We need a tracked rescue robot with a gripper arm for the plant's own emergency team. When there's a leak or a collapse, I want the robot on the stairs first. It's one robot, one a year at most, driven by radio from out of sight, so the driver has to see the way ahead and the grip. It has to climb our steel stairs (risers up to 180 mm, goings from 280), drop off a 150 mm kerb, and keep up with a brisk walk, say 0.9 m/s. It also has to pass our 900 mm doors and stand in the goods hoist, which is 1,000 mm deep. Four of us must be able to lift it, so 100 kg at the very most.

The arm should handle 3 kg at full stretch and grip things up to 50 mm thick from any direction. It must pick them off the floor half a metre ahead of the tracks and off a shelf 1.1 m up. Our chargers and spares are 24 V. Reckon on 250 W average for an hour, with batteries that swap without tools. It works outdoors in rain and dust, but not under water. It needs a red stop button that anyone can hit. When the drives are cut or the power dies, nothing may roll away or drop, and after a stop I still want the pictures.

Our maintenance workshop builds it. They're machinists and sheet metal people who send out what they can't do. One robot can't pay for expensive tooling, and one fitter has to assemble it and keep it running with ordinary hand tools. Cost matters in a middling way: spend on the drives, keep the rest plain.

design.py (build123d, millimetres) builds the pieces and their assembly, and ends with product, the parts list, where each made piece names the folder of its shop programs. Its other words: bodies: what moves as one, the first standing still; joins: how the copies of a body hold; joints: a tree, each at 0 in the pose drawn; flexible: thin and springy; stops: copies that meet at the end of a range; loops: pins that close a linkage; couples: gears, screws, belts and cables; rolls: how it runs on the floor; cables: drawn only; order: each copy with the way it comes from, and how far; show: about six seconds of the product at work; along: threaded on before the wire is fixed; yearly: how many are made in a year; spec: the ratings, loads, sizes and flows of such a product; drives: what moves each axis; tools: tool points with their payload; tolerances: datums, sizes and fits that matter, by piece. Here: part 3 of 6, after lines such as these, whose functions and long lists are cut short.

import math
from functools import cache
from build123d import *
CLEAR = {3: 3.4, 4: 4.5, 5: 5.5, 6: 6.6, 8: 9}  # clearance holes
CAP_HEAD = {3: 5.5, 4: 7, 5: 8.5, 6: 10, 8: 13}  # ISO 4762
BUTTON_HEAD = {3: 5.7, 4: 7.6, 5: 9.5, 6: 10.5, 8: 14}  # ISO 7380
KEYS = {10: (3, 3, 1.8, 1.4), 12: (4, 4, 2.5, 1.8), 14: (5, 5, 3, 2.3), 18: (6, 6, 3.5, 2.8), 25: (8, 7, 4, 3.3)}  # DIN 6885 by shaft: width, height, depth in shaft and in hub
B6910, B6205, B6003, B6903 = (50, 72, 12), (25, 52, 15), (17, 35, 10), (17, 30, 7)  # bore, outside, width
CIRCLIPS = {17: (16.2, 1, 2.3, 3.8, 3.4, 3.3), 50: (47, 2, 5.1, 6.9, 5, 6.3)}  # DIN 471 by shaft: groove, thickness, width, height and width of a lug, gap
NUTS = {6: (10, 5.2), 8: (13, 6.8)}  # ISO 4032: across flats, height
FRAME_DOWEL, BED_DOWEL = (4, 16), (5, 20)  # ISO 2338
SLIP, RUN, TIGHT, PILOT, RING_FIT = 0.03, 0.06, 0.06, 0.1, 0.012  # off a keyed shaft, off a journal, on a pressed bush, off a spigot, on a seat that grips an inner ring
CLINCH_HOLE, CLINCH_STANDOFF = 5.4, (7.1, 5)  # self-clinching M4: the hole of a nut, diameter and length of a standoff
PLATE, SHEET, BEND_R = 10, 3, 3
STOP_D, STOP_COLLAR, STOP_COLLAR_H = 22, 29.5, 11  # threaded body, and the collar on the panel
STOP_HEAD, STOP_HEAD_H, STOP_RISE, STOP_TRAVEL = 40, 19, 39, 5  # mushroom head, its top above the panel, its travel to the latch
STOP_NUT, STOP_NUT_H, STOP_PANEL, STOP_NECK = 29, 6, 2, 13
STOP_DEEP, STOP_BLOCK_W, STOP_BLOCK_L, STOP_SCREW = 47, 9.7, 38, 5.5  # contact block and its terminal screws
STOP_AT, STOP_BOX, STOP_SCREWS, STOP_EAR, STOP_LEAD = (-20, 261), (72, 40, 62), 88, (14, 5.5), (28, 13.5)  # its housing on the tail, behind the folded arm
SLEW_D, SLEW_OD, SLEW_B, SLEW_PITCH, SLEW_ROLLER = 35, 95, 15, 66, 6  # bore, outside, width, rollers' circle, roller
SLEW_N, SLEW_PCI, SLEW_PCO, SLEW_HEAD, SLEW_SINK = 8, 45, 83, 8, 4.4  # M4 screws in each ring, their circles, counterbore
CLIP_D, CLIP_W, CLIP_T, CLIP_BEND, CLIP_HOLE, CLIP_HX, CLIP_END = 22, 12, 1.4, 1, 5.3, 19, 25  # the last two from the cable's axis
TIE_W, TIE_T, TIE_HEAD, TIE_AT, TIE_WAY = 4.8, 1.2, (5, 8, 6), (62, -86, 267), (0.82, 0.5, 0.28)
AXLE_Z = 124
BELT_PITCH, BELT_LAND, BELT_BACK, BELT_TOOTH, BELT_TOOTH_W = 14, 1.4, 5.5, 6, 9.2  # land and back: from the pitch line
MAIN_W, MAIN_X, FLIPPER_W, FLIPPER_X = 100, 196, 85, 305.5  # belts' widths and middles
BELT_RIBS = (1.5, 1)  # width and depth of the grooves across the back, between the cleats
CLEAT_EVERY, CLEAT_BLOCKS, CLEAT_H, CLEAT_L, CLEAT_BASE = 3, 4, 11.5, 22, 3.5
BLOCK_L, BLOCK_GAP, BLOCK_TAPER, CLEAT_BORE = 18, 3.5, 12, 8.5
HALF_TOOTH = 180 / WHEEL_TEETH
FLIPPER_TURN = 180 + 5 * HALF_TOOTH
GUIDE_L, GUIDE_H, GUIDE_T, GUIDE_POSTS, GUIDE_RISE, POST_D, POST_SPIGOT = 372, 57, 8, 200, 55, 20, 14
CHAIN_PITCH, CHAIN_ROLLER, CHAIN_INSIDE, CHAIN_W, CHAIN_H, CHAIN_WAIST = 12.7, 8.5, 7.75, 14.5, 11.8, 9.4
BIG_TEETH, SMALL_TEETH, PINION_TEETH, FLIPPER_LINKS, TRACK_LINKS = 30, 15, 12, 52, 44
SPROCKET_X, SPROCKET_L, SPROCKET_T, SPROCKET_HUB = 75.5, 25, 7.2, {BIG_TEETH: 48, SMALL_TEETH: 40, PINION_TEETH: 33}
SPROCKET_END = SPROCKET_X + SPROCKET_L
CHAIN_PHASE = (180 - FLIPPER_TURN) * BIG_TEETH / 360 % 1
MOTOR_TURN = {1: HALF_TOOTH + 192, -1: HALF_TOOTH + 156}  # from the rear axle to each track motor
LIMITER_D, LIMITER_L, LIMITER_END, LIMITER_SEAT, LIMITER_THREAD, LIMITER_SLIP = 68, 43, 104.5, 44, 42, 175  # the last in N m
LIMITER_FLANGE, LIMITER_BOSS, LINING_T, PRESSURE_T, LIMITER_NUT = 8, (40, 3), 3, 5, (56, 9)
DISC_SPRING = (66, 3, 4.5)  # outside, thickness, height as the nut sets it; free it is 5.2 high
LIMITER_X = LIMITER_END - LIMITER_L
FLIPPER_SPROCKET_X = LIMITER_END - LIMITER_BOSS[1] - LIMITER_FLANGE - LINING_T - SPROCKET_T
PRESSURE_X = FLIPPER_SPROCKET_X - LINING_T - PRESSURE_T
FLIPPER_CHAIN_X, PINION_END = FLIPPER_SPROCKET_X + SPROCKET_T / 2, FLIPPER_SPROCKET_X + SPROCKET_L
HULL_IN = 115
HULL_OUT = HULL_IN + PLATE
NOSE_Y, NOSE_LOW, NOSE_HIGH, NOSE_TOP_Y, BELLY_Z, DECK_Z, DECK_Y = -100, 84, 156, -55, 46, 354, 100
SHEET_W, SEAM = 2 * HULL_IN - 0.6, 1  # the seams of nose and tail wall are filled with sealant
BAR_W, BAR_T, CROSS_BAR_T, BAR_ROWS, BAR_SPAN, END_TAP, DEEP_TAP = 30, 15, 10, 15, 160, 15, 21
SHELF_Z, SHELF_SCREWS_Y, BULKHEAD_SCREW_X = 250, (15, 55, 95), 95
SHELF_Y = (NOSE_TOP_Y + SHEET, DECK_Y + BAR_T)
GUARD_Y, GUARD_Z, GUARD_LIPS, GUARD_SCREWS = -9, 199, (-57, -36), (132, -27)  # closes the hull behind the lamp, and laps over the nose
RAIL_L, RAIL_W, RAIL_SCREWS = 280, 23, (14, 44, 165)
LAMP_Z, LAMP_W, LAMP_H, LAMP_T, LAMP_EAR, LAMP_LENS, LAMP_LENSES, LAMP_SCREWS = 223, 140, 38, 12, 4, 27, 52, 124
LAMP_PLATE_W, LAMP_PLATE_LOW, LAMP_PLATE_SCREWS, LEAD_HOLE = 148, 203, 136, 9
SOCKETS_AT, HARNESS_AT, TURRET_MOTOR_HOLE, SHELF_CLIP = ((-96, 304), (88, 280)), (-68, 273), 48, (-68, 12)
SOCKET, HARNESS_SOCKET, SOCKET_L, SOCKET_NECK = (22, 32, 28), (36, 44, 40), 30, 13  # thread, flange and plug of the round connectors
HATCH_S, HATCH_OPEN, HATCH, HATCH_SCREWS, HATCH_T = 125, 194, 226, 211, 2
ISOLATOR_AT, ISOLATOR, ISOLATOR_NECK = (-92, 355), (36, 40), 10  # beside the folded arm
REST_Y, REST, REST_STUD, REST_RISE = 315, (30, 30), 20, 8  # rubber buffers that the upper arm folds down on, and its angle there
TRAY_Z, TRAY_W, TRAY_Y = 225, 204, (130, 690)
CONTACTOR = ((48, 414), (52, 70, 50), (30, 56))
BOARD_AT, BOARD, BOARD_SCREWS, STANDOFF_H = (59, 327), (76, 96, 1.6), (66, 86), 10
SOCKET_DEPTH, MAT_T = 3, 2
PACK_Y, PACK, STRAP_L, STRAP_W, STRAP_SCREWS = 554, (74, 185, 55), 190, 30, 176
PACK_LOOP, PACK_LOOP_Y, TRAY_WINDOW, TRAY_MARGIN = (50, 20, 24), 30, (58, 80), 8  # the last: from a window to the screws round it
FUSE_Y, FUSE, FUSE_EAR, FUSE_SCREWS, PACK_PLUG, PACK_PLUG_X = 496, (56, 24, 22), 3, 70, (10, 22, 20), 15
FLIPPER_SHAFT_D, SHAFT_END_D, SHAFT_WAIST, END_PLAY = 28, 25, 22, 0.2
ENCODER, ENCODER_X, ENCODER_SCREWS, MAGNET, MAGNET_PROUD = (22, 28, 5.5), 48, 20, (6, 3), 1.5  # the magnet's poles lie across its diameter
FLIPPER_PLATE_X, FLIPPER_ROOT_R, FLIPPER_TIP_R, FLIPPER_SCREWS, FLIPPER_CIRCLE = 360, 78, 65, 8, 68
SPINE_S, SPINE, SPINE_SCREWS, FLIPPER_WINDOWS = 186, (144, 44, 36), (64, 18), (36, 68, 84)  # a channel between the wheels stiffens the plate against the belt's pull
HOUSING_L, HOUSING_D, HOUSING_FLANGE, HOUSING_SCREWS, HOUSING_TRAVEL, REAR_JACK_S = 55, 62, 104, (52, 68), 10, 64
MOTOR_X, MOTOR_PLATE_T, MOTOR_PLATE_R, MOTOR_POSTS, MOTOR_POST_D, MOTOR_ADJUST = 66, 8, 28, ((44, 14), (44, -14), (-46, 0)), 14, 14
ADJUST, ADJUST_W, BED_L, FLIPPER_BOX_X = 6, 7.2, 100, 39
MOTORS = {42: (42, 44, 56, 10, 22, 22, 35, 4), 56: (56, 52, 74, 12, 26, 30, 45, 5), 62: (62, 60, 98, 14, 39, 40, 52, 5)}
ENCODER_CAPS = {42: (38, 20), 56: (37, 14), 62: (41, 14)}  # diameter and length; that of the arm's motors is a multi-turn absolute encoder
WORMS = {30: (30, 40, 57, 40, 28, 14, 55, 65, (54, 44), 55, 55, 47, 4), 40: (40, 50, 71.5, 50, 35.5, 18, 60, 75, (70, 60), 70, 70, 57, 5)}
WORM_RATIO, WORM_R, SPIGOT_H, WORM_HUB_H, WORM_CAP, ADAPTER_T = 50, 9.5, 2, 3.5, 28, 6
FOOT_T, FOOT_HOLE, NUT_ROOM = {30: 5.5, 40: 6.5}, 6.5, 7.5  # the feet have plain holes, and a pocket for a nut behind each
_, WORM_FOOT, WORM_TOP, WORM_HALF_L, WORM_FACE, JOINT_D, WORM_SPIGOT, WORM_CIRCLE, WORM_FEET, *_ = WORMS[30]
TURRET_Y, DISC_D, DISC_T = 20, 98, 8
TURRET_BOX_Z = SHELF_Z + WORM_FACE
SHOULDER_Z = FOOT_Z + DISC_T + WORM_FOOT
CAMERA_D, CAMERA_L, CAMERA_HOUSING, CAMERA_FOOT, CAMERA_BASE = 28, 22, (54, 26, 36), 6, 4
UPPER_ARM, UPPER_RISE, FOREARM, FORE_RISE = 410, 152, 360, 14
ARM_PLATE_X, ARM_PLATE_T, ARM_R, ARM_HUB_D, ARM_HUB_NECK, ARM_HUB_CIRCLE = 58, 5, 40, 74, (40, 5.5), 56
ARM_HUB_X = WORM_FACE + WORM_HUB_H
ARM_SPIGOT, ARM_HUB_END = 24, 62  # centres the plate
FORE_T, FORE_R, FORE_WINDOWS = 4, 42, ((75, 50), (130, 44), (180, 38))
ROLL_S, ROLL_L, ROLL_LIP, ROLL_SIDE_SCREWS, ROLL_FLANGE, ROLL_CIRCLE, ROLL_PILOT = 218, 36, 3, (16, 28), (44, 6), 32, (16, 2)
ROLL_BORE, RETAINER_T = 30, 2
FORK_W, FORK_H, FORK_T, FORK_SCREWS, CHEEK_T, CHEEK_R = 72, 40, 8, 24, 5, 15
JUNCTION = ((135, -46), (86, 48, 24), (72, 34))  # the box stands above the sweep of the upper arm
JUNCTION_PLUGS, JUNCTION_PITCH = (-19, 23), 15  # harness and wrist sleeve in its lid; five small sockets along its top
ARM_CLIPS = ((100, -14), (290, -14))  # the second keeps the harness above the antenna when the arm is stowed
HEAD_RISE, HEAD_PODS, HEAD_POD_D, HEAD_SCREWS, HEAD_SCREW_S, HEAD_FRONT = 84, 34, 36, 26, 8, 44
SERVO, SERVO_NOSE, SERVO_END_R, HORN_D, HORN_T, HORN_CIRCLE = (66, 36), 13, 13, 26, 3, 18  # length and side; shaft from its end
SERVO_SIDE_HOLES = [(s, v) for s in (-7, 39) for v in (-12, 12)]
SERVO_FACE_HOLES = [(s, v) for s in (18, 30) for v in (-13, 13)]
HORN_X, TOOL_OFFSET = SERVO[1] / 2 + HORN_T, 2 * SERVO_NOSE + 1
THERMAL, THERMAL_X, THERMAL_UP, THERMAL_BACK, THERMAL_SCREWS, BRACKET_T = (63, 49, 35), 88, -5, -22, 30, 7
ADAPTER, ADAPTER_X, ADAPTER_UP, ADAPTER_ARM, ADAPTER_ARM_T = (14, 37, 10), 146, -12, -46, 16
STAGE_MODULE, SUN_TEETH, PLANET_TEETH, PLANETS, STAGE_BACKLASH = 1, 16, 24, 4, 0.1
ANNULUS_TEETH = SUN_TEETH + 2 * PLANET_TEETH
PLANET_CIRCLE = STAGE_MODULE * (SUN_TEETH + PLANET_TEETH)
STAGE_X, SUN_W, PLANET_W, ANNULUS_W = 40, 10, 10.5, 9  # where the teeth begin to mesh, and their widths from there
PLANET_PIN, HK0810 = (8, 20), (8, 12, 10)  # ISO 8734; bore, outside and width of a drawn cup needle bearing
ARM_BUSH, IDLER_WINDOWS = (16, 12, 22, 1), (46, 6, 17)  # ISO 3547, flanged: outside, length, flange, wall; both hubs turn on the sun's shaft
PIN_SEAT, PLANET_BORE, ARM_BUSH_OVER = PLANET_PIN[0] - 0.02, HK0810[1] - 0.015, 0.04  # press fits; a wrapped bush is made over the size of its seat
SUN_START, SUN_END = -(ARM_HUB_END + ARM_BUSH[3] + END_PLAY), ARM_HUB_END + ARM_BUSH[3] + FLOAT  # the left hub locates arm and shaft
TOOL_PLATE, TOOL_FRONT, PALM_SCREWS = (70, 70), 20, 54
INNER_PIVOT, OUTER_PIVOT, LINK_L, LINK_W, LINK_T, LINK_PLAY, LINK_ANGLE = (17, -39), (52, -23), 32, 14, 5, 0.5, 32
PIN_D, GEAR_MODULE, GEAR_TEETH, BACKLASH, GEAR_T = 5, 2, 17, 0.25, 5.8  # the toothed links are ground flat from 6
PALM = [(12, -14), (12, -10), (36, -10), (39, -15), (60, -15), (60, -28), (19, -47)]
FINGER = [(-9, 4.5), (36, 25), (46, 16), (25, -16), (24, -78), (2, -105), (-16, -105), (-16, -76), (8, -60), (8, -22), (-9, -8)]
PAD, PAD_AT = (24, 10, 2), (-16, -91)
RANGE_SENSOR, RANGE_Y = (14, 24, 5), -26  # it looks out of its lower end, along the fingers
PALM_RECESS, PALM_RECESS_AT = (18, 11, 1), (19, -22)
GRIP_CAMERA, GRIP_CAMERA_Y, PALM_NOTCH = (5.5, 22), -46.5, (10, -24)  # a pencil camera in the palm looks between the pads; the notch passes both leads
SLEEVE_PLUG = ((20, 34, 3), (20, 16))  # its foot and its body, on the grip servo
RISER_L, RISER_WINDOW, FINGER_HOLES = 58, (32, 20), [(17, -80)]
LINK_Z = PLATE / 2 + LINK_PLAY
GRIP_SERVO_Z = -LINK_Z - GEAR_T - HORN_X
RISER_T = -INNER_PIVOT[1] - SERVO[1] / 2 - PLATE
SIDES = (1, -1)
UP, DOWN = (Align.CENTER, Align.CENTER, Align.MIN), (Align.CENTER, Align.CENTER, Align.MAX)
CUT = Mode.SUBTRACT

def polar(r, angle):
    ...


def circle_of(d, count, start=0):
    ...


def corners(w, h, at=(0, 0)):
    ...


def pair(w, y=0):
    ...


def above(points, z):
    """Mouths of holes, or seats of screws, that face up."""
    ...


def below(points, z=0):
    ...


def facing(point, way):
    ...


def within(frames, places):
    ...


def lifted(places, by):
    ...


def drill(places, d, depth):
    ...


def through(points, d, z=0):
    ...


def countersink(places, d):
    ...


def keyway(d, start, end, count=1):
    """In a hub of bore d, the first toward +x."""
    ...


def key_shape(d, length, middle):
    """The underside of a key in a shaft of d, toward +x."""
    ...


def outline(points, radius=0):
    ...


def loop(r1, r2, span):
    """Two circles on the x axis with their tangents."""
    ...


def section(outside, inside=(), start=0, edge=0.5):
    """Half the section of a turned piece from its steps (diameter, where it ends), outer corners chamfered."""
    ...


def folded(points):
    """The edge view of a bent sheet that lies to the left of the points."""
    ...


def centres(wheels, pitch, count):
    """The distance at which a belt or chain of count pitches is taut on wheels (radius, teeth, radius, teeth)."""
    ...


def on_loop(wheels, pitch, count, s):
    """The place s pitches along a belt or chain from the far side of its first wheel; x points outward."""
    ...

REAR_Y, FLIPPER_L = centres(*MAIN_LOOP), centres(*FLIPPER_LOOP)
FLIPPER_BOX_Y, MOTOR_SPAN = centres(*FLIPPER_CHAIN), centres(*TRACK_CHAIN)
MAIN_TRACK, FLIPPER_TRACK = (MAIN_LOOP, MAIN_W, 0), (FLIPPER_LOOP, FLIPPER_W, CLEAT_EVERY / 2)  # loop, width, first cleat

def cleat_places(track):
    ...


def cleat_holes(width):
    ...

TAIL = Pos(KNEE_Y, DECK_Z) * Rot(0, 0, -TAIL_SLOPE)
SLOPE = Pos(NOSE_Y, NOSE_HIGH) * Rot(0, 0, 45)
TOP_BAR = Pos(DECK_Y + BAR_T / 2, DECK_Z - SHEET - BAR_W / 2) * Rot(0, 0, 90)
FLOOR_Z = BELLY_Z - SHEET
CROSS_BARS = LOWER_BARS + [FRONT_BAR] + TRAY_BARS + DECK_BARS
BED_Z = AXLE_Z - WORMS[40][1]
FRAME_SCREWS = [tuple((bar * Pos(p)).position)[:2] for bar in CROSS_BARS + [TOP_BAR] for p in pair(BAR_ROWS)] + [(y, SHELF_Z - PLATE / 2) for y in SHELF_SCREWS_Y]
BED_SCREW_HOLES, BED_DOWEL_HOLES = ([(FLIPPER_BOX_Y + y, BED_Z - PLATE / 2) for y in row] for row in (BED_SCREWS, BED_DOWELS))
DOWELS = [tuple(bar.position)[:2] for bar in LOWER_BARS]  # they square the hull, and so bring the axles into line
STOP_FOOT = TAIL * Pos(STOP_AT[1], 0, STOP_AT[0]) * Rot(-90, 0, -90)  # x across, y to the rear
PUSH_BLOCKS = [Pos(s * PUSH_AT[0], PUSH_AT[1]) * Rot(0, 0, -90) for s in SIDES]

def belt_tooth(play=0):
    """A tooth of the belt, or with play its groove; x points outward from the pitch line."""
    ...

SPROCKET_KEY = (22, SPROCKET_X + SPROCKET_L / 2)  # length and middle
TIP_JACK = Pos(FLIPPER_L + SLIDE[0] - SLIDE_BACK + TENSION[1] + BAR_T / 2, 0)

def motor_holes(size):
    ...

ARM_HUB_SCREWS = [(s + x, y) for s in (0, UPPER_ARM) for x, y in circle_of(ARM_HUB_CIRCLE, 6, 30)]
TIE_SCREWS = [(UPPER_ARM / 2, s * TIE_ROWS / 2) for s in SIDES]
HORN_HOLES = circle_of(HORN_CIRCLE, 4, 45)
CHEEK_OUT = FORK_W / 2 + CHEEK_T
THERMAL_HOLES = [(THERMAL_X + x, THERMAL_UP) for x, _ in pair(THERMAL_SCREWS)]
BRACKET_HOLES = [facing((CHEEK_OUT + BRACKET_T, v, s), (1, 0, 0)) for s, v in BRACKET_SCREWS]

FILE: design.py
@cache
def make_thermal_bracket():
    """x across, z along the forearm, from the pitch axis."""
    edge, low, top = THERMAL_X + THERMAL[0] / 2 - 2, THERMAL_UP - THERMAL[1] / 2, FORK_H / 2 - 2
    with BuildPart() as bracket:
        with BuildSketch(Plane.XY.offset(THERMAL_BACK)):
            add(outline([(CHEEK_OUT, top), (CHEEK_OUT, -top), (THERMAL_X, low), (edge, low), (edge, top)]))
        extrude(amount=-BRACKET_T)
        with BuildSketch(Plane.XY.offset(THERMAL_BACK)):  # rib, and the arm that carries the plug
            add(outline([(edge - 5, top), (edge - 5, ADAPTER_ARM), (ADAPTER_X + 4, ADAPTER_ARM), (ADAPTER_X + 4, ADAPTER_UP + 18),
                         (ADAPTER_X - 8, ADAPTER_UP + 18), (ADAPTER_X - 8, ADAPTER_ARM + 5), (edge, ADAPTER_ARM + 5), (edge, top)]))
        extrude(amount=-ADAPTER_ARM_T)
        with Locations((CHEEK_OUT, 0, THERMAL_BACK)):
            Box(BRACKET_T, 2 * top, 40, align=(Align.MIN, Align.CENTER, Align.MAX))
        drill(BRACKET_HOLES, CLEAR[4], BRACKET_T)
        through(THERMAL_HOLES, CLEAR[3])
    return bracket.part


# ---- Gripper
RISER_AT = (INNER_PIVOT[0] + SERVO_NOSE - RISER_L / 2, -GRIP_SERVO_Z)
RISER_HOLES = [(INNER_PIVOT[0] - s, -GRIP_SERVO_Z + v) for s, v in SERVO_SIDE_HOLES]

@cache
def make_tool_plate():
    with BuildPart() as plate:
        with BuildSketch():
            with Locations((0, TOOL_PLATE[1] / 2 - TOOL_FRONT)):
                RectangleRounded(*TOOL_PLATE, 8)
            with Locations(RISER_AT):
                RectangleRounded(*RISER_WINDOW, 3, mode=CUT)
        extrude(amount=-PLATE)
        through(HORN_HOLES + RISER_HOLES, CLEAR[3])
        through(pair(PALM_SCREWS), CLEAR[4])
    return plate.part


@cache
def make_servo_riser():
    with BuildPart() as riser:
        with BuildSketch():
            with Locations(RISER_AT):
                RectangleRounded(RISER_L, SERVO[1] - 2, 3)
                RectangleRounded(*RISER_WINDOW, 3, mode=CUT)
        extrude(amount=RISER_T)
        through(RISER_HOLES, CLEAR[3])
    return riser.part


@cache
def make_palm():
    with BuildPart() as palm:
        half = [(PALM_NOTCH[0] / 2, PALM_NOTCH[1]), (PALM_NOTCH[0] / 2, PALM[0][1]), *PALM]
        extrude(outline(half + [(-x, y) for x, y in half[::-1]], 1.5), PLATE / 2, both=True)
        with BuildSketch(Plane.XY.offset(PLATE / 2)):
            with Locations(*pair(2 * PALM_RECESS_AT[0], PALM_RECESS_AT[1])):
                RectangleRounded(*PALM_RECESS[:2], 2.5)
        extrude(amount=-PALM_RECESS[2], mode=CUT)
        drill([facing((0, PALM[-1][1], 0), (0, -1, 0))], GRIP_CAMERA[0] + 0.1, PALM_NOTCH[1] - PALM[-1][1])
        through([(s * x, y) for s in SIDES for x, y in (INNER_PIVOT, OUTER_PIVOT)], PIN_D + RUN - 0.01)
        drill([facing((x, -PLATE, 0), (0, 1, 0)) for x, _ in pair(PALM_SCREWS)], 4, END_TAP - 1)
    return palm.part


FINGER_PIVOTS = [(0, 0), (OUTER_PIVOT[0] - INNER_PIVOT[0], OUTER_PIVOT[1] - INNER_PIVOT[1])]


@cache
def make_finger():
    with BuildPart() as finger:
        extrude(outline(FINGER, 3), PLATE / 2, both=True)
        through(FINGER_PIVOTS, PIN_D + RUN - 0.01)
        through(FINGER_HOLES, CLEAR[4])
    return finger.part


@cache
def make_finger_pad():
    with BuildPart() as pad:
        with BuildSketch():
            RectangleRounded(*PAD[:2], 1)
        extrude(amount=PAD[2])
    return pad.part


@cache
def make_link(hole):
    with BuildPart() as link:
        extrude(loop(LINK_W / 2, LINK_W / 2, LINK_L), LINK_T)
        through([(0, 0), (LINK_L, 0)], hole)
    return link.part


def gear_tooth(module, teeth, backlash, shift=0, addendum=1):
    """An involute tooth of 20 degrees on +x, its flanks as arcs."""
    pitch = module * teeth / 2
    base, middle = pitch * math.cos(math.radians(20)), pitch + shift * module
    root, thick = middle - 1.25 * module, (math.pi / 2 + 2 * shift * math.tan(math.radians(20))) * module - backlash / 2
    involute = lambda r: math.sqrt(r * r / base / base - 1) - math.acos(base / r)
    half = lambda r: math.degrees(thick / 2 / pitch + involute(pitch) - involute(max(r, base)))
    low, high = ([polar(r, s * half(r)) for r in (root - 1, max(base, root), middle + 0.15 * module, middle + addendum * module)] for s in (-1, 1))
    return Face(Wire([Edge.make_line(*low[:2]), Edge.make_three_point_arc(*low[1:]), Edge.make_line(low[3], high[3]),
                      Edge.make_three_point_arc(*high[:0:-1]), Edge.make_line(high[1], high[0]), Edge.make_line(high[0], low[0])]))


@cache
def make_toothed_link(driven):
    """The servo turns the one; its teeth turn the other."""
    step = 360 / GEAR_TEETH
    first = 180 + LINK_ANGLE - 2 * step if driven else 180 - LINK_ANGLE - 3.5 * step
    with BuildPart() as link:
        with BuildSketch():
            add(loop(LINK_W / 2, LINK_W / 2, LINK_L))
            Circle(GEAR_MODULE * (GEAR_TEETH / 2 - 1.25))
            with PolarLocations(0, 7, first, 7 * step):
                add(gear_tooth(GEAR_MODULE, GEAR_TEETH, BACKLASH))
        extrude(amount=GEAR_T)
        through([(0, 0), (LINK_L, 0)], 4)
        if driven:
            through(HORN_HOLES, CLEAR[3])
            countersink(above(HORN_HOLES, GEAR_T), 3)
    return link.part


# ---- Bought parts
def socket(z, across, depth):
    with BuildSketch(Plane.XY.offset(z - depth), mode=Mode.PRIVATE) as hexagon:
        RegularPolygon(across / 2, 6, major_radius=False)
    return hexagon.sketch


@cache
def make_screw(standard, d, length):
    """ISO 4762 cap head, ISO 7380 button head or ISO 10642 countersunk head."""
    height = {4762: d, 7380: 0.55 * d, 10642: 0}[standard]
    with BuildPart() as screw:
        Cylinder(d / 2, length, align=DOWN)
        if standard == 4762:
            Cylinder(CAP_HEAD[d] / 2, height, align=UP)
        elif standard == 7380:
            with BuildSketch(Plane.XZ):
                with BuildLine():
                    Polyline((0.4 * d, height), (0, height), (0, 0), (BUTTON_HEAD[d] / 2, 0), (BUTTON_HEAD[d] / 2, 0.08 * d))
                    RadiusArc((0.4 * d, height), (BUTTON_HEAD[d] / 2, 0.08 * d), 1.1 * d)
                make_face()
            revolve(axis=Axis.Z)
        else:
            Cone(d / 2, 1.12 * d, 0.62 * d, align=DOWN)
        extrude(socket(height, 0.75 * d if standard == 4762 else 0.62 * d, 0.4 * d), d, mode=CUT)
    return screw.part


@cache
def make_tapping_screw():
    with BuildPart() as screw:
        Cylinder(2.9 / 2, 9.5, align=DOWN)
        Cylinder(5.5 / 2, 2.4, align=UP)
        fillet(screw.edges().sort_by(Axis.Z)[-1], 1)
    return screw.part


@cache
def make_shoulder_screw():
    with BuildPart() as screw:
        revolve(section([(4, 0), (PIN_D, 2 * LINK_Z + LINK_T + 0.1), (9, 2 * LINK_Z + LINK_T + 3.1)], (), -4.5, 0.3), Axis.Z)
        extrude(socket(2 * LINK_Z + LINK_T + 3.1, 3, 2), 2, mode=CUT)
    return screw.part


@cache
def make_washer(d, bore, thickness):
    with BuildPart() as washer:
        Cylinder(d / 2, thickness, align=UP)
        Hole(bore / 2)
    return washer.part


@cache
def make_lock_nut(d):
    across, body, height = {4: (7, 3.2, 5), 6: (10, 5.2, 7)}[d]
    with BuildPart() as nut:
        extrude(socket(0, across, 0), body)
        Cylinder(0.45 * across, height, align=UP)
        Hole(d / 2)
    return nut.part


@cache
def make_nut(d):
    with BuildPart() as nut:
        extrude(socket(0, NUTS[d][0], 0), NUTS[d][1])
        Hole(d / 2)
    return nut.part


@cache
def make_thumb_screw(head, length):
    """M4, with its head in steps."""
    d, height = head[-1]
    with BuildPart() as screw:
        revolve(section([(4, 0), *head], (), -length, 0.4), Axis.Z)
        with PolarLocations(d / 2, 24):  # knurl
            Box(0.8, 0.8, height, rotation=(0, 0, 45), align=UP, mode=CUT)
    return screw.part


@cache
def make_dowel(size):
    with BuildPart() as dowel:
        revolve(section([size], edge=0.4), Axis.Z)
    return dowel.part


@cache
def make_planet_pin():
    d, length = PLANET_PIN
    with BuildPart() as pin:
        Cylinder(d / 2, length, align=UP)
        fillet(pin.edges().sort_by(Axis.Z)[-1], 0.08 * d)  # the end that is struck
        chamfer(pin.edges().sort_by(Axis.Z)[0], 0.2 * d, 0.05 * d, reference=pin.faces().filter_by(GeomType.CYLINDER)[0])
    return pin.part


@cache
def make_needle_cup():
    bore, outside, width = HK0810
    with BuildPart() as cup:
        revolve(section([(outside, width)], [(bore + 0.6, 0.5), (outside - 1, width - 0.5), (bore + 0.6, width)], edge=0.3), Axis.Z)
    return cup.part


@cache
def make_needles():
    bore, outside, width = HK0810
    with BuildPart() as needles:
        revolve(section([(outside - 1.04, width - 0.6)], [(bore + 0.02, width - 0.6)], 0.6, 0), Axis.Z)
    return needles.part


@cache
def make_arm_bush():
    outside, length, flange, wall = ARM_BUSH
    with BuildPart() as bush:
        revolve(section([(outside + ARM_BUSH_OVER, 0), (flange, wall)], [(JOINT_D, wall)], wall - length, 0.3), Axis.Z)
    return bush.part


def make_seal(folds):
    """The sealant in the seam beside a bent sheet."""
    with BuildPart() as seal:
        extrude(folded(folds), SEAM)
    return seal.part


@cache
def make_limiter_hub():
    flange = LIMITER_END - LIMITER_BOSS[1]
    with BuildPart() as hub:
        revolve(section([(LIMITER_THREAD, PRESSURE_X - DISC_SPRING[2] + 1), (LIMITER_SEAT - RUN, flange - LIMITER_FLANGE), (LIMITER_D, flange), (LIMITER_BOSS[0], LIMITER_END)], [(SHAFT_END_D, LIMITER_END)], LIMITER_X), Axis.Z)
        keyway(SHAFT_END_D, LIMITER_X, LIMITER_END, 2)
    return hub.part


@cache
def make_disc_spring():
    """Its rim bears on the pressure ring, its eye on the nut."""
    outside, thickness, height = DISC_SPRING
    eye, rim = LIMITER_SEAT / 2 + 0.2, outside / 2
    with BuildPart() as spring:
        with BuildSketch(Plane.XZ):
            Polygon((eye, 0), (eye + 1.5, 0), (rim, height - thickness), (rim, height), (rim - 1.5, height), (eye, thickness), align=None)
        revolve(axis=Axis.Z)
    return spring.part


@cache
def make_limiter_nut():
    d, height = LIMITER_NUT
    with BuildPart() as nut:
        revolve(section([(d, height)], [(LIMITER_THREAD, height)]), Axis.Z)
        with PolarLocations(d / 2, 4):  # for a hook spanner
            Box(5, 6, height, align=UP, mode=CUT)
    return nut.part


@cache
def make_arm_rest():
    with BuildPart() as rubber:
        revolve(section([REST], (), 2, 1), Axis.Z)
    return rubber.part


@cache
def make_rest_stud():
    with BuildPart() as stud:
        revolve(section([(8, 0), (REST[0], 2)], (), -REST_STUD), Axis.Z)
    return stud.part


@cache
def make_thin_nut():
    with BuildPart() as nut:
        extrude(socket(0, 10, 0), 3)
        Hole(3)
    return nut.part


@cache
def make_clinch_nut():
    with BuildPart() as nut:
        revolve(section([(CLINCH_HOLE, 0), (7.9, 2)], [(4, 2)], -0.9, 0), Axis.Z)
    return nut.part


@cache
def make_pin(d, length):
    with BuildPart() as pin:
        Cylinder(d / 2, length, align=DOWN)
    return pin.part


@cache
def make_magnet():
    with BuildPart() as magnet:
        Cylinder(MAGNET[0] / 2, MAGNET[1], align=UP)
    return magnet.part


@cache
def make_standoff():
    with BuildPart() as standoff:
        extrude(socket(0, 5.5, 0), STANDOFF_H)
        Hole(1.5)
    return standoff.part


@cache
def make_key(d, length):
    with BuildPart() as key:
        extrude(key_shape(d, length, 0), KEYS[d][1])
    return key.part


@cache
def make_circlip(shaft):
    groove, thickness, width, lug, lug_w, gap = CIRCLIPS[shaft]
    inner, across = groove / 2, (gap + lug_w) / 2
    with BuildPart() as clip:
        with BuildSketch():
            with Locations((0, 0.2 * width)):  # the ring thins toward its lugs
                Circle(inner + 0.8 * width)
            with Locations(*pair(2 * across, -0.6 * inner)):
                Rectangle(lug_w, inner + lug, align=(Align.CENTER, Align.MAX))
            Circle(inner + lug, mode=Mode.INTERSECT)
            Circle(inner, mode=CUT)
            Rectangle(gap, 2 * inner, align=(Align.CENTER, Align.MAX), mode=CUT)
        extrude(amount=thickness)
        through(pair(2 * across, -math.sqrt((inner + 0.55 * lug) ** 2 - across ** 2)), lug_w / 2)
    return clip.part


@cache
def make_bearing_ring(size, outer):
    bore, outside, width = size
    race, play = bore + 0.32 * (outside - bore), 0.1 * outer
    balls = [(race + 6 * play, width)]
    if size == B6910:
        balls = [(race + 6 * play, 0.3 * width - play), (race + 0.3 * (outside - bore) + 6 * play, 0.7 * width + play), *balls]
    with BuildPart() as ring:
        revolve(section([(outside, width)], balls, edge=0.3) if outer else section(balls, [(bore, width)], edge=0.3), Axis.Z)
    return ring.part


def make_slew_outer_ring():
    p, h, c = SLEW_PITCH / 2, SLEW_ROLLER * 0.707, SLEW_B / 2
    with BuildPart() as ring:
        with BuildSketch(Plane.XZ):
            with BuildLine():  # the V is the rollers' track
                Polyline((p + 0.25, 0), (SLEW_OD / 2, 0), (SLEW_OD / 2, SLEW_B), (p + 0.25, SLEW_B), (p + 0.25, c + h), (p + 0.25 + h, c), (p + 0.25, c - h), close=True)
            make_face()
        revolve(axis=Axis.Z)
        chamfer(ring.edges().filter_by(GeomType.CIRCLE).group_by(SortBy.RADIUS)[-1], SLEW_B * 0.05)
        with Locations((0, 0, SLEW_B)):
            with PolarLocations(SLEW_PCO / 2, SLEW_N):
                CounterBoreHole(CLEAR[4] / 2, SLEW_HEAD / 2, SLEW_SINK)
    return ring.part


def make_slew_inner_ring():
    p, h, c = SLEW_PITCH / 2, SLEW_ROLLER * 0.707, SLEW_B / 2
    with BuildPart() as ring:
        with BuildSketch(Plane.XZ):
            with BuildLine():
                Polyline((SLEW_D / 2, 0), (p - 0.25, 0), (p - 0.25, c - h), (p, c - h), (p + h, c), (p, c + h), (p - 0.25, c + h), (p - 0.25, SLEW_B), (SLEW_D / 2, SLEW_B), close=True)
            make_face()
        revolve(axis=Axis.Z)
        chamfer(ring.edges().filter_by(GeomType.CIRCLE).group_by(SortBy.RADIUS)[0], SLEW_B * 0.05)
        through(circle_of(SLEW_PCI, SLEW_N), 4)
    return ring.part


def belt_inserts(track):
    return within(cleat_places(track), above(cleat_holes(track[1]), 0))


@cache
def make_belt(track):
    belt, width, first = track
    r1, _, r2, _ = belt[0]
    with BuildPart() as band:
        with BuildSketch():
            add(loop(r1 + BELT_BACK, r2 + BELT_BACK, centres(*belt)))
            add(loop(r1 - BELT_LAND, r2 - BELT_LAND, centres(*belt)), mode=CUT)
            with Locations(*[on_loop(*belt, first + s) for s in range(belt[2])]):
                add(belt_tooth())
            with Locations(*[on_loop(*belt, first + s) * Pos(BELT_BACK, 0) for s in range(belt[2]) if s % CLEAT_EVERY]):
                Rectangle(2 * BELT_RIBS[1], BELT_RIBS[0], mode=CUT)
        extrude(amount=width / 2, both=True)
        drill(belt_inserts(track), 4, 9)
    return band.part


@cache
def make_chain(run, phase):
    (big, _, small, _), _, links = run
    span, pins = centres(*run), [on_loop(*run, phase + s) for s in range(links)]
    with BuildPart() as chain:
        with BuildSketch(*[Plane.XY.offset(z) for z in (CHAIN_INSIDE / 2, -CHAIN_W / 2)]):
            add(loop(big + CHAIN_WAIST / 2, small + CHAIN_WAIST / 2, span))
            add(loop(big - CHAIN_WAIST / 2, small - CHAIN_WAIST / 2, span), mode=CUT)
            with Locations(*pins):
                Circle(CHAIN_H / 2)
        extrude(amount=(CHAIN_W - CHAIN_INSIDE) / 2)
        with Locations(*pins):
            Cylinder(CHAIN_ROLLER / 2, CHAIN_INSIDE)
    return chain.part


def motor_socket(size):
    """In the side of the encoder's cap, in its end, or in the side of the motor; z points out."""
    d, gearhead, motor, *_ = MOTORS[size]
    end, (cap_d, cap) = -gearhead - motor, ENCODER_CAPS[size]
    return {42: facing((cap_d / 2 - SOCKET_DEPTH, 0, end - cap / 2), (1, 0, 0)), 56: facing((0, 0, end - cap + SOCKET_DEPTH), (0, 0, -1)),
            62: facing((d / 2 - 1.5 - SOCKET_DEPTH, 0, end + 14), (1, 0, 0))}[size]


@cache
def make_gear_motor(size):
    """Its face on z = 0: planetary gearhead, motor (with its brake, where it has one), encoder."""
    d, gearhead, motor, shaft, _, pilot, _, screw = MOTORS[size]
    end, (cap_d, cap) = -gearhead - motor, ENCODER_CAPS[size]
    with BuildPart() as case:
        revolve(section([(cap_d, end), (d - 3, end + 0.28 * motor), (d - 1, -gearhead), (d, 0), (pilot, 2)], (), end - cap, 0.8), Axis.Z)
        drill(above([(0, 0)], 2), shaft + 4.2, 14)
        drill(above([(0, 0)], -6), shaft + 8.2, 6)
        drill([motor_socket(size) * Pos(0, 0, SOCKET_DEPTH)], 13, SOCKET_DEPTH)
        drill(above(motor_holes(size), 0), screw, PLATE)
    return case.part


@cache
def make_motor_shaft(size):
    _, _, _, d, length, *_ = MOTORS[size]
    collar, key_end = (SPROCKET_X - MOTOR_X, SPROCKET_END - MOTOR_X - 2) if size == 62 else (2, length - 2)
    key_start = collar + (2 if size == 62 else 5)
    with BuildPart() as shaft:
        revolve(section([(d + 8, -6.1), (d + 4, collar), (d - SLIP, length)], (), -11.9), Axis.Z)
        extrude(key_shape(d, key_end - key_start, (key_start + key_end) / 2), KEYS[d][1])
        if size == 62:
            drill(above([(0, 0)], length), 5, END_TAP)
    return shaft.part


def worm_threads(size):
    """Tapped holes of a worm gearbox: thread, depth and mouths."""
    rise, _, _, _, face, _, _, circle, _, flange, _, screws, thread = WORMS[size]
    faces = above(circle_of(circle, 4, 45), face) + below(circle_of(circle, 4, 45), -face)
    # Its motor flange comes to suit the motor
    return [(6, 12, faces), (thread, 7, [facing((rise + x, flange, z), (0, 1, 0)) for x, z in corners(screws, screws)])]


def nut_seats(size, end):
    """Behind the feet at the bottom (-1) or top (1) of a worm gearbox; y points out of the pocket."""
    _, foot, top, *_ = WORMS[size]
    x = top - FOOT_T[size] if end > 0 else FOOT_T[size] - foot
    return [Plane((x, y, z), x_dir=(0, -end * z, 0), z_dir=(-end, 0, 0)).location for y, z in corners(*WORMS[size][8])]


@cache
def make_worm_case(size):
    """The output turns about z, the worm about y at +x; the motor's flange faces +y."""
    rise, foot, top, half, face, bore, spigot, _, _, flange, side, *_ = WORMS[size]
    front, plug = (facing((x, -half, 0), (0, -1, 0)) for x in (rise, 0))
    with BuildPart() as case:
        with BuildSketch():
            with Locations(((top - foot) / 2, 0)):
                RectangleRounded(top + foot, 2 * half, 3)
        extrude(amount=face, both=True)
        Cylinder(spigot / 2, 2 * (face + SPIGOT_H))
        with BuildSketch(Plane.XZ.offset(-flange)):
            with Locations((rise, 0)):
                RectangleRounded(side, side, 2)
        extrude(amount=7)
        with Locations(facing((rise, half, 0), (0, 1, 0))):
            Cylinder(side / 2 - 7, flange - half, align=UP)
        with Locations(front):  # rim round the cap
            Cylinder(WORM_CAP / 2 + 3, 1.5, align=UP)
        with Locations(plug):
            Cylinder(6.5, 1.5, align=UP)
        drill([plug * Pos(0, 0, 1.5)], 7, 3.5)  # oil plug
        drill([facing((rise + x, -half, z), (0, -1, 0)) for x, z in circle_of(WORM_CAP + 12, 3)], 4, 5)
        with Locations(*[(18 - foot, -half, z) for z in (-6.5, 0, 6.5)]):  # cooling ribs
            Box(26, 6, 3.5, mode=CUT)
        with Locations(*[((top - foot) / 2, -half, s * face) for s in SIDES]):  # waist
            Box(top + foot - 44, 8, 12, mode=CUT)
        for seat in nut_seats(size, -1) + nut_seats(size, 1):  # each pocket is open at the corner, and its wall keeps the nut from turning
            y, z = (math.copysign(1, v) for v in tuple(seat.position)[1:])
            with Locations(seat.position + Vector(seat.z_axis.direction.X * NUT_ROOM / 2, y * (half / 2 - 6.5), z * (half / 2 - NUTS[6][0] / 2 - 0.3))):
                Box(NUT_ROOM, half, half, mode=CUT)
            drill([seat], FOOT_HOLE, FOOT_T[size])
        drill([front * Pos(0, 0, 1.5)], WORM_CAP, 4.5)
        Cylinder(rise - WORM_R, 16.4, mode=CUT)
        Hole(bore / 2 + 5.6)
        drill([facing((rise, flange, 0), (0, 1, 0))], 2 * WORM_R + 0.2, flange + half - 5)
        for d, depth, mouths in worm_threads(size):
            drill(mouths, d, depth)
    return case.part


@cache
def make_worm_wheel(size):
    """Hollow and keyed in size 30; with a solid shaft to one side in size 40."""
    rise, *_, face, bore = WORMS[size][:6]
    start, end = FLIPPER_SPROCKET_X - FLIPPER_BOX_X, PINION_END - FLIPPER_BOX_X - 0.5
    with BuildPart() as wheel:
        Cylinder(rise - WORM_R - 0.5, 16)
        if size == 30:
            Cylinder(bore / 2 + 5.5, 2 * ARM_HUB_X)
            Hole(bore / 2)
            keyway(bore, -ARM_HUB_X, ARM_HUB_X)
        else:
            revolve(section([(bore + 11, start), (bore - SLIP, end)], (), -face), Axis.Z)
            extrude(key_shape(bore, SPROCKET_KEY[0], start + SPROCKET_L / 2), KEYS[bore][1])
            drill(above([(0, 0)], end), 6, END_TAP)
    return wheel.part


@cache
def make_worm(size, motor):
    """From the motor's flange along +z, bored and keyed for the motor's shaft."""
    half, flange, d = WORMS[size][3], WORMS[size][9], MOTORS[motor][3]
    with BuildPart() as worm:
        revolve(section([(2 * WORM_R, flange + half - 5.1)], (), 0.5), Axis.Z)
        drill(below([(0, 0)]), d, 22)
        keyway(d, 0, 22)
    return worm.part


SERVO_THREADS = ([facing((s, side * SERVO[1] / 2, v), (0, side, 0)) for side in SIDES for s, v in SERVO_SIDE_HOLES]
                 + above(SERVO_FACE_HOLES, SERVO[1] / 2) + below(SERVO_FACE_HOLES, -SERVO[1] / 2))
HORN_THREADS = above(HORN_HOLES, HORN_X) + below(HORN_HOLES, -HORN_X)


@cache
def make_servo_case(length):
    with BuildPart() as case:
        with Locations((length / 2 - SERVO_NOSE, 0)):
            Box(length, SERVO[1], SERVO[1])
        fillet(case.edges().filter_by(Axis.Y).group_by(Axis.X)[-1], SERVO_END_R)
        fillet(case.edges().filter_by(Axis.Y).group_by(Axis.X)[0], 3)
        Hole(5.1)
        drill(above([(0, 0)], SERVO[1] / 2) + below([(0, 0)], -SERVO[1] / 2), HORN_D - 2.6, 4.6)
        drill(SERVO_THREADS, 3, 5)
    return case.part


@cache
def make_servo_horn():
    with BuildPart() as horn:
        face, hub = SERVO[1] / 2 + 0.3, SERVO[1] / 2 - 4.5
        revolve(section([(HORN_D, -face), (HORN_D - 2.8, -hub), (10, hub), (HORN_D - 2.8, face), (HORN_D, HORN_X)], (), -HORN_X, 0.3), Axis.Z)
        drill(HORN_THREADS, 3, 7)
    return horn.part


def module_sockets(size):
    """The front row from the left, then the rear row; the relay box has a third between them."""
    length, width, height = size
    rows = (-1, 1, 0) if size == CONTACTOR[1] else (-1, 1)
    return above([((k - 1.5) * length / 4.4, row * (width / 2 - 7)) for row in rows for k in range(4)], height - SOCKET_DEPTH)


@cache
def make_module(size, screws, ribs):
    """A cased electronic unit: four tapped holes under it, ribs on top, between two rows of keyed sockets."""
    length, width, height = size
    with BuildPart() as case:
        with BuildSketch():
            RectangleRounded(length, width, 4)
        extrude(amount=height)
        if ribs:
            with Locations((0, 0, height)):
                with GridLocations((length - 8) / ribs, 0, ribs, 1):
                    Box((length - 8) / ribs / 2, width - 28, height / 4, align=DOWN, mode=CUT)
        drill(lifted(module_sockets(size), SOCKET_DEPTH), 10, SOCKET_DEPTH)
        drill(below(corners(*screws)), 4, 6)
    return case.part


JUNCTION_LID = above([(s, 0) for s in JUNCTION_PLUGS], JUNCTION[1][2])
JUNCTION_SOCKETS = [facing((k * JUNCTION_PITCH, SOCKET_DEPTH - JUNCTION[1][1] / 2, JUNCTION[1][2] / 2), (0, -1, 0)) for k in range(-2, 3)]


@cache
def make_junction_box():
    _, size, screws = JUNCTION
    with BuildPart() as case:
        with BuildSketch():
            RectangleRounded(*size[:2], 4)
        extrude(amount=size[2])
        for mouth, (thread, *_) in zip(JUNCTION_LID, (HARNESS_SOCKET, SOCKET)):
            drill([mouth], thread, SOCKET_NECK + 1)
        drill(lifted(JUNCTION_SOCKETS, SOCKET_DEPTH), 11, SOCKET_DEPTH)
        drill(below(corners(*screws)), 4, 6)
    return case.part


@cache
def make_battery_pack():
    span, width, rise = PACK_LOOP
    with BuildPart() as pack:
        Box(*PACK, align=UP)
        fillet(pack.edges().filter_by(Axis.Y), 5)
        with BuildSketch(Plane.XZ.offset(-PACK_LOOP_Y)):  # lifting loop
            with Locations((0, PACK[2])):
                RectangleRounded(span, 2 * rise, 15)
                RectangleRounded(span - 3, 2 * rise - 3, 13.5, mode=CUT)
        extrude(amount=width / 2, both=True)
        with Locations((0, PACK[1] / 2 - 12, PACK[2])):  # balance socket, for the charger
            Box(20, 6, 7, align=DOWN, mode=CUT)
    return pack.part


@cache
def make_fuse_holder():
    with BuildPart() as holder:
        Box(*FUSE, align=UP)
        fillet(holder.edges().group_by(Axis.Z)[-1], 3)
        with BuildSketch():
            SlotCenterToCenter(FUSE_SCREWS, 14)
        extrude(amount=FUSE_EAR)
        through(pair(FUSE_SCREWS), CLEAR[4])
    return holder.part


@cache
def make_isolator_body():
    with BuildPart() as body:
        revolve(section([(ISOLATOR[0], -SHEET), (STOP_D, ISOLATOR_NECK)], (), -SHEET - ISOLATOR[1], 0.8), Axis.Z)
    return body.part


def make_stop_body():
    with BuildPart() as body:
        Cylinder(STOP_COLLAR / 2, STOP_COLLAR_H, align=UP)
        fillet(body.edges().group_by(Axis.Z)[-1], 1.2)
        Cylinder(STOP_D / 2, STOP_NECK, align=DOWN)
        drill(above([(0, 0)], STOP_COLLAR_H), STOP_D - 3.7, STOP_TRAVEL + 1)  # the head's stem slides here
    return body.part


def make_stop_head():
    with BuildPart() as head:
        with Locations((0, 0, STOP_RISE)):
            Cylinder(STOP_HEAD / 2, STOP_HEAD_H, align=DOWN)
        fillet(head.edges().group_by(Axis.Z)[-1], STOP_HEAD_H / 2)
        fillet(head.edges().group_by(Axis.Z)[0], 1.5)
        with Locations((0, 0, STOP_COLLAR_H - 0.8)):
            Cylinder(STOP_D / 2 - 2, STOP_RISE - STOP_COLLAR_H - 2, align=UP)
    return head.part


def make_stop_nut():
    with BuildPart() as nut:
        with BuildSketch(Plane.XY.offset(-STOP_PANEL - STOP_NUT_H)):
            Circle(STOP_NUT / 2)
            with PolarLocations(STOP_NUT / 2, 12):
                Circle(STOP_NUT / 20, mode=CUT)
        extrude(amount=STOP_NUT_H)
        Hole(STOP_D / 2)
    return nut.part


def make_stop_contacts():
    with BuildPart() as contacts:
        with BuildSketch(Plane.XY.offset(-STOP_NECK)):  # coupling on the body's end
            RectangleRounded(STOP_COLLAR, STOP_COLLAR, 2)
        extrude(amount=-6)
        with Locations((0, 0, -STOP_DEEP)):
            Box(STOP_BLOCK_W, STOP_BLOCK_L, STOP_DEEP - STOP_NECK, align=UP)
        with Locations(*[(0, s * STOP_BLOCK_L / 2, 8 - STOP_DEEP) for s in SIDES]):  # the wires go in at the block's ends
            Box(4.5, 12, 4.5, mode=CUT)
        drill(below([(0, s * (STOP_BLOCK_L / 2 - 5)) for s in SIDES], -STOP_DEEP), STOP_SCREW + 1, 1)
    return contacts.part


def make_grommet():
    with BuildPart() as grommet:
        revolve(section([(LEAD_HOLE + 3, 0), (LEAD_HOLE, SHEET), (LEAD_HOLE + 1.2, SHEET + 2)], [(4.2, SHEET + 2)], -1.5), Axis.Z)
    return grommet.part


def make_motor_grommet():
    with BuildPart() as grommet:
        revolve(section([(TURRET_MOTOR_HOLE + 5, 0), (TURRET_MOTOR_HOLE, SHEET), (TURRET_MOTOR_HOLE + 2, SHEET + 2)], [(MOTORS[42][0] - 0.6, SHEET + 2)], -2), Axis.Z)
    return grommet.part


def make_cable_tie():
    with BuildPart() as tie:
        Cylinder(CLIP_D / 2 + TIE_T, TIE_W)
        with Locations((CLIP_D / 2 + TIE_HEAD[0] / 2, 0)):
            Box(*TIE_HEAD)
        Hole(CLIP_D / 2 - 0.4)  # it pinches the braid
    return tie.part


def make_clip_band():
    r, b = CLIP_D / 2 + CLIP_T / 2, CLIP_BEND + CLIP_T / 2  # to the middle of the band: the loop, the upper leg's bend
    zl, zu = r + CLIP_T / 2, 1.5 * CLIP_T + 0.2
    fall = math.asin((zl - zu - b) / (r + b))
    xb = (r + b) * math.cos(fall)
    deg = math.degrees(fall)
    with BuildPart() as band:
        with BuildLine(Plane.XZ) as path:
            Line((CLIP_END, CLIP_T / 2), (0, CLIP_T / 2))
            CenterArc((0, zl), r, -90, -270 - deg)
            CenterArc((xb, zu + b), b, 180 - deg, 90 + deg)
            Line((xb, zu), (CLIP_END, zu))
        with BuildSketch(Plane(origin=(CLIP_END, 0, CLIP_T / 2), x_dir=(0, 1, 0), z_dir=(-1, 0, 0))):
            Rectangle(CLIP_W, CLIP_T)
        sweep(path=path.line)
        through([(CLIP_HX, 0)], CLIP_HOLE)
        fillet(band.edges().filter_by(Axis.Z).group_by(Axis.X)[-1], 0.4 * CLIP_W)  # the legs' rounded ends
    return band.part


@cache
def make_round_socket(size):
    """A panel socket with its plug in it."""
    thread, flange, body = size
    with BuildPart() as plug:
        revolve(section([(thread, 0), (flange, 12), (body, SOCKET_L)], (), -SOCKET_NECK, 0.8), Axis.Z)
    return plug.part


SLEEVE_PLUG_S = sum(s for s, _ in SERVO_FACE_HOLES) / 4
SLEEVE_PLUG_HOLES = [(s - SLEEVE_PLUG_S, v) for s, v in SERVO_FACE_HOLES]


@cache
def make_sleeve_plug():
    foot, (d, length) = SLEEVE_PLUG
    with BuildPart() as plug:
        with BuildSketch():
            RectangleRounded(*foot[:2], 3)
        extrude(amount=foot[2])
        Cylinder(d / 2 - 0.5, length, align=UP)
        through(SLEEVE_PLUG_HOLES, CLEAR[3])
    return plug.part


@cache
def make_isolator_key():
    with BuildPart() as key:
        with Locations((0, 0, ISOLATOR_NECK)):
            Cylinder(10, 6, align=UP)
            Box(8, 40, 20, align=UP)
        fillet(key.edges().group_by(Axis.Z)[-1], 2)
    return key.part


@cache
def make_antenna():
    with BuildPart() as antenna:
        revolve(section([(6, 0), (12, 14), (9, 56)], (), -8), Axis.Z)
        with Locations((0, 0, 56)):
            Sphere(7)
        with Locations(Pos(0, 0, 56) * Rot(0, 81, 0)):  # folded at its knuckle
            Cone(5, 6.5, 63, align=UP)
    return antenna.part


@cache
def make_lamp():
    with BuildPart() as lamp:
        with BuildSketch():
            add(outline([(s * x, y) for s in SIDES for x, y in ((LAMP_LENSES / 2 + 6, LAMP_H / 2), (LAMP_W / 2, 9), (LAMP_W / 2, -9), (LAMP_LENSES / 2 + 6, -LAMP_H / 2))[::s]], 8))
        extrude(amount=LAMP_EAR)
        with BuildSketch():
            SlotCenterToCenter(LAMP_LENSES, LAMP_H - 2)
        extrude(amount=LAMP_T - 3)
        with Locations(*pair(LAMP_LENSES)):
            Cylinder(LAMP_H / 2 - 2, LAMP_T, align=UP)
        drill(above(pair(LAMP_LENSES), LAMP_T), LAMP_LENS, 4)
        through(pair(LAMP_SCREWS), CLEAR[4])
    return lamp.part


@cache
def make_camera():
    with BuildPart() as camera:
        Cylinder(CAMERA_D / 2, CAMERA_L, align=DOWN)
        drill([Location()], 11, 3)
        drill(above(circle_of(CAMERA_D - 8, 8), 0), 3.5, 1.5)
    return camera.part


THERMAL_PORT = facing((THERMAL[0] / 2 + 9, 2, 8), (1, 0, 0))

@cache
def make_thermal_camera():
    width, height, depth = THERMAL
    with BuildPart() as camera:
        Box(width, height, depth, align=UP)
        fillet(camera.edges().filter_by(Axis.Z), 2)
        with Locations((width / 2 - 17, height / 2 - 16, depth)):
            Box(26, 26, 3, align=DOWN, mode=CUT)
        with Locations(THERMAL_PORT):  # cable gland
            Cone(7, 4, 9, align=DOWN)
        drill(below(pair(THERMAL_SCREWS)), 3, 6)
    return camera.part


@cache
def make_block(size, edge=1):
    with BuildPart() as block:
        Box(*size, align=UP)
        fillet(block.edges().filter_by(Axis.Z), edge)
    return block.part


@cache
def make_range_sensor():
    with BuildPart() as sensor:
        Box(*RANGE_SENSOR, align=UP)
        with Locations(*above([(0, -6), (0, 6)], RANGE_SENSOR[2])):  # the screw heads of its case
            Cylinder(3, 1, align=UP)
        drill([facing((x, -RANGE_SENSOR[1] / 2, RANGE_SENSOR[2] / 2), (0, -1, 0)) for x, _ in pair(7)], 3, 1)  # laser and receiver
    return sensor.part


@cache
def make_grip_camera():
    d, length = GRIP_CAMERA
    with BuildPart() as camera:
        Cylinder(d / 2, length, align=DOWN)
        drill([Location()], 3, 0.5)
    return camera.part


ENCODER_HOLES = below([(0, s * ENCODER_SCREWS / 2) for s in SIDES])


@cache
def make_encoder():
    with BuildPart() as encoder:
        Box(*ENCODER, align=UP)
        drill(ENCODER_HOLES, 3, ENCODER[2])
    return encoder.part


# ---- Where everything stands
SIDE_VIEW = Plane.YZ.location


def axle(side, x=0, y=0, turn=0):
    """A place on a cross axis: z points outward on that side, x is turned up from the rear."""
    return Pos(0, y, AXLE_Z) * Rot(turn, 0, 0) * Rot(0, 90 - 90 * side, 0) * SIDE_VIEW * Pos(0, 0, x)


def front_view(y):
    return Plane.XZ.offset(-y).location


def outward(frames, x):
    """On both sides of an arm link, z pointing outward: first the right one."""
    return within(frames, [Rot(180, 0, 0) * Pos(0, 0, x), Pos(0, 0, x)])


def on_sides(points, x):
    return [SIDE_VIEW * p for p in above(points, x) + below(points, -x)]


def worm_input(box, size):
    """The motor's flange of a worm gearbox; z points into it."""
    return box * Pos(WORMS[size][0], WORMS[size][9]) * Rot(90, 0, 0)


FRONT = [axle(s) for s in SIDES]
FLIPPERS = [axle(s, turn=FLIPPER_TURN) for s in SIDES]
TIPS = within(FLIPPERS, [Pos(FLIPPER_L, 0)])
REAR = [axle(s, y=REAR_Y, turn=HALF_TOOTH) for s in SIDES]
HOUSINGS = [axle(s, HULL_OUT, REAR_Y) for s in SIDES]
TRACK_MOTORS = [axle(s, y=REAR_Y, turn=MOTOR_TURN[s]) * Pos(MOTOR_SPAN, 0) for s in SIDES]
FLIPPER_PINIONS = [axle(s, y=FLIPPER_BOX_Y, turn=-CHAIN_PHASE * 360 / PINION_TEETH) for s in SIDES]
FLIPPER_BOXES = [Pos(s * FLIPPER_BOX_X, FLIPPER_BOX_Y, AXLE_Z) * Rot(0, -90, 0) for s in SIDES]
FLIPPER_INPUTS = [worm_input(box, 40) for box in FLIPPER_BOXES]
MAIN_BELTS, FLIPPER_BELTS = lifted(FRONT, MAIN_X), lifted(FLIPPERS, FLIPPER_X)
GUIDES = [axle(s, MAIN_X, REAR_Y / 2) * Rot(0, 0, 90 + 90 * s) * Pos(0, GUIDE_RISE) for s in SIDES]
SPINES = within(FLIPPERS, [Plane((SPINE_S, 0, FLIPPER_PLATE_X), x_dir=(0, 1, 0), z_dir=(-1, 0, 0)).location])
BED = Pos(0, FLIPPER_BOX_Y, BED_Z)
PUSHES = within(BED, PUSH_BLOCKS)
SLOT_COVERS = [Plane(p.position, x_dir=(0, 1, 0), z_dir=p.z_axis.direction).location for p in within(TRACK_MOTORS, above(MOTOR_POSTS, HULL_OUT))]
JACKS = within(FLIPPERS, [TIP_JACK * Pos(0, 0, FLIPPER_PLATE_X + PLATE)]), within(HOUSINGS, [Pos(REAR_JACK_S + BAR_T / 2, 0)])
JACK_SEAT = facing((BAR_T / 2, 0, BAR_T / 2), (1, 0, 0))
RAILS = [SIDE_VIEW * SLOPE * Pos(0, 0, s * (HULL_OUT - RAIL_W / 2)) * Rot(90 * s, 0, 0) * Pos(0, 0, -SHEET * (s > 0)) for s in SIDES]
ENCODER_BRACKETS = [Pos(0, 0, AXLE_Z) * Rot(0, 90 - 90 * s, 0) for s in SIDES]
HATCH_PLACE = SIDE_VIEW * TAIL * Pos(HATCH_S, 0) * Rot(-90, 0, 90)
LAMP = front_view(NOSE_TOP_Y - SHEET) * Pos(0, LAMP_Z)
STOP_PLACE = SIDE_VIEW * STOP_FOOT
SWITCHES = [STOP_PLACE * Pos(0, 0, STOP_BOX[2]) * Rot(0, 0, -90), Pos(*ISOLATOR_AT, DECK_Z)]
SOCKETS = within(front_view(SHELF_Y[1]), above([HARNESS_AT, *SOCKETS_AT], 0))
FUSES = [Pos(x, y, TRAY_Z + PLATE) * Rot(0, 0, 90) for x, y in pair(STRAP_SCREWS, FUSE_Y)]

TURRET = Pos(0, TURRET_Y)
TURRET_BOX = TURRET * Pos(0, 0, TURRET_BOX_Z)
SHOULDER = Plane((0, TURRET_Y, SHOULDER_Z), x_dir=(0, -1, 0), z_dir=(-1, 0, 0)).location  # x ahead, y up
UPPER = SHOULDER * Rot(0, 0, UPPER_RISE)
JOINTS = [UPPER, UPPER * Pos(UPPER_ARM, 0)]
FORE = JOINTS[1] * Rot(0, 0, FORE_RISE - UPPER_RISE)
ARM_BOXES = [TURRET_BOX, SHOULDER * Rot(0, 0, 90), FORE * Rot(0, 0, 90)]
ARM_INPUTS = [worm_input(box, 30) for box in ARM_BOXES]
ARM_MOTORS = [place * Pos(0, 0, -ADAPTER_T) * Rot(0, 0, turn) for place, turn in zip(ARM_INPUTS, (90, 180, 0))]  # each with its socket where the lead is clear
STAGE, (RING_HUB, IDLER_HUB) = outward(SHOULDER, 0)[0], outward(UPPER, 0)
SUN = STAGE * Rot(0, 0, (UPPER_RISE * ANNULUS_TEETH + 180) / SUN_TEETH)
PLANET_AXES = [STAGE * Rot(0, 0, k * 360 / PLANETS) * Pos(PLANET_CIRCLE / 2, 0) for k in range(PLANETS)]
PLANET_PLACES = [axis * Pos(0, 0, STAGE_X) * Rot(0, 0, -(UPPER_RISE + k * 360 / PLANETS) * ANNULUS_TEETH / PLANET_TEETH) for k, axis in enumerate(PLANET_AXES)]
JOINT_ENDS = [*within(SUN, above([(0, 0)], SUN_END) + below([(0, 0)], SUN_START)), *outward(JOINTS[1], ARM_HUB_END)]
PLATE_SEATS = within(outward(UPPER, ARM_PLATE_X + ARM_PLATE_T), above(ARM_HUB_SCREWS + TIE_SCREWS, 0))
ROLL = FORE * Pos(ROLL_S, 0) * Rot(0, 90, 0)  # x to the right, z along the forearm
ROLL_INPUT = ROLL * Pos(0, 0, -RETAINER_T)
FORK = FORE * Pos(FOREARM, 0)
FORK_END = FORK * Rot(0, 90, 0)
WRIST = FORK * Rot(0, 0, -FORE_RISE)
TOOL_SERVO = WRIST * Pos(TOOL_OFFSET, 0) * Rot(-90, 0, 0)
HAND = WRIST * Pos(TOOL_OFFSET, -HORN_X) * Rot(0, 90, 0)
TOOL = HAND * Rot(-90, 0, 0)
LINKS = [HAND * Pos(s * x, y) * Rot(0, 0, 90 - s * (90 + LINK_ANGLE)) for x, y in (INNER_PIVOT, OUTER_PIVOT) for s in SIDES]
FINGERS = [HAND * Rot(0, 90 - 90 * s, 0) * Pos(Vector(INNER_PIVOT) + polar(LINK_L, -LINK_ANGLE)) for s in SIDES]
CAMERA_PLACE = TURRET * Pos(0, 0, SHOULDER_Z + WORM_TOP)
CAMERAS = [CAMERA_PLACE * Pos(0, -WORM_HALF_L, CAMERA_HOUSING[2] / 2) * Rot(90, 0, 0), *within(ROLL, above(pair(HEAD_PODS, HEAD_RISE), HEAD_FRONT))]
THERMAL_PLACE = FORK_END * Pos(THERMAL_X, THERMAL_UP, THERMAL_BACK)
CAMERA_PLUG = FORK_END * Pos(ADAPTER_X + 5, ADAPTER_UP, THERMAL_BACK)
JUNCTION_PLACE = outward(FORE, WORM_FACE + FORE_T)[0] * Pos(JUNCTION[0])
TIE = Plane(TIE_AT, x_dir=Vector(TIE_WAY).cross(Vector(0, 0, 1)).cross(Vector(TIE_WAY)), z_dir=TIE_WAY).location
CLIPS = [Pos(*SHELF_CLIP, SHELF_Z) * Rot(0, 0, 180), *[UPPER * Pos(*at, -ARM_PLATE_X - ARM_PLATE_T) * Rot(180, 0, 90) for at in ARM_CLIPS]]
GRIP_SERVO = HAND * Pos(*INNER_PIVOT, GRIP_SERVO_Z) * Rot(0, 0, 180)
SLEEVE_PLUG_PLACE = GRIP_SERVO * Pos(SLEEVE_PLUG_S, 0, -SERVO[1] / 2) * Rot(180, 0, 0)
SEALS = [SIDE_VIEW * Pos(0, 0, x) for x in (HULL_IN - SEAM, -HULL_IN)]


def stance():
    half = BLOCK_L / 2 - (CLEAT_H - CLEAT_BASE) * math.tan(math.radians(BLOCK_TAPER))
    soles = [[p.position for p in within(within(belts, cleat_places(track)), above([(0, half), (0, -half)], CLEAT_H))]
             for belts, track in ((MAIN_BELTS, MAIN_TRACK), (FLIPPER_BELTS, FLIPPER_TRACK))]
    lean = -5
    for _ in range(4):
        rear, tip = (min((p.rotate(Axis.X, lean) for p in sole), key=lambda p: p.Z) for sole in soles)
        lean -= math.degrees(math.atan((rear.Z - tip.Z) / (rear.Y - tip.Y)))
    return Pos(0, 0, -rear.Z) * Rot(lean, 0, 0)


STANCE = stance()

AT = {
    # Hull
    "Side plate right": [SIDE_VIEW * Pos(0, 0, HULL_IN)],
    "Side plate left": [SIDE_VIEW * Pos(0, 0, -HULL_OUT)],
    "Cross bar": within(SIDE_VIEW, CROSS_BARS),
    "Top bar": [SIDE_VIEW * TOP_BAR],
    "Turret shelf": [Pos(0, 0, SHELF_Z - PLATE)],
    "Gearbox bed": [Pos(0, FLIPPER_BOX_Y, BED_Z - PLATE)],
    "Frame screw": on_sides(FRAME_SCREWS, HULL_OUT),
    "Frame dowel": on_sides(DOWELS, HULL_IN - FRAME_DOWEL[1] / 2),
    "Bed screw, thread lock": on_sides(BED_SCREW_HOLES, HULL_OUT),
    "Bed dowel": on_sides(BED_DOWEL_HOLES, HULL_IN - BED_DOWEL[1] / 2),
    "Nose": [SIDE_VIEW],
    "Front guard": [SIDE_VIEW],
    "Guard nut": below(pair(*GUARD_SCREWS), SHELF_Z - PLATE - SHEET),
    "Guard screw": above(pair(*GUARD_SCREWS), SHELF_Z),
    "Grommet": [front_view(GUARD_Y) * Pos(0, LAMP_Z)],
    "Floor": [Pos(0, 0, FLOOR_Z)],
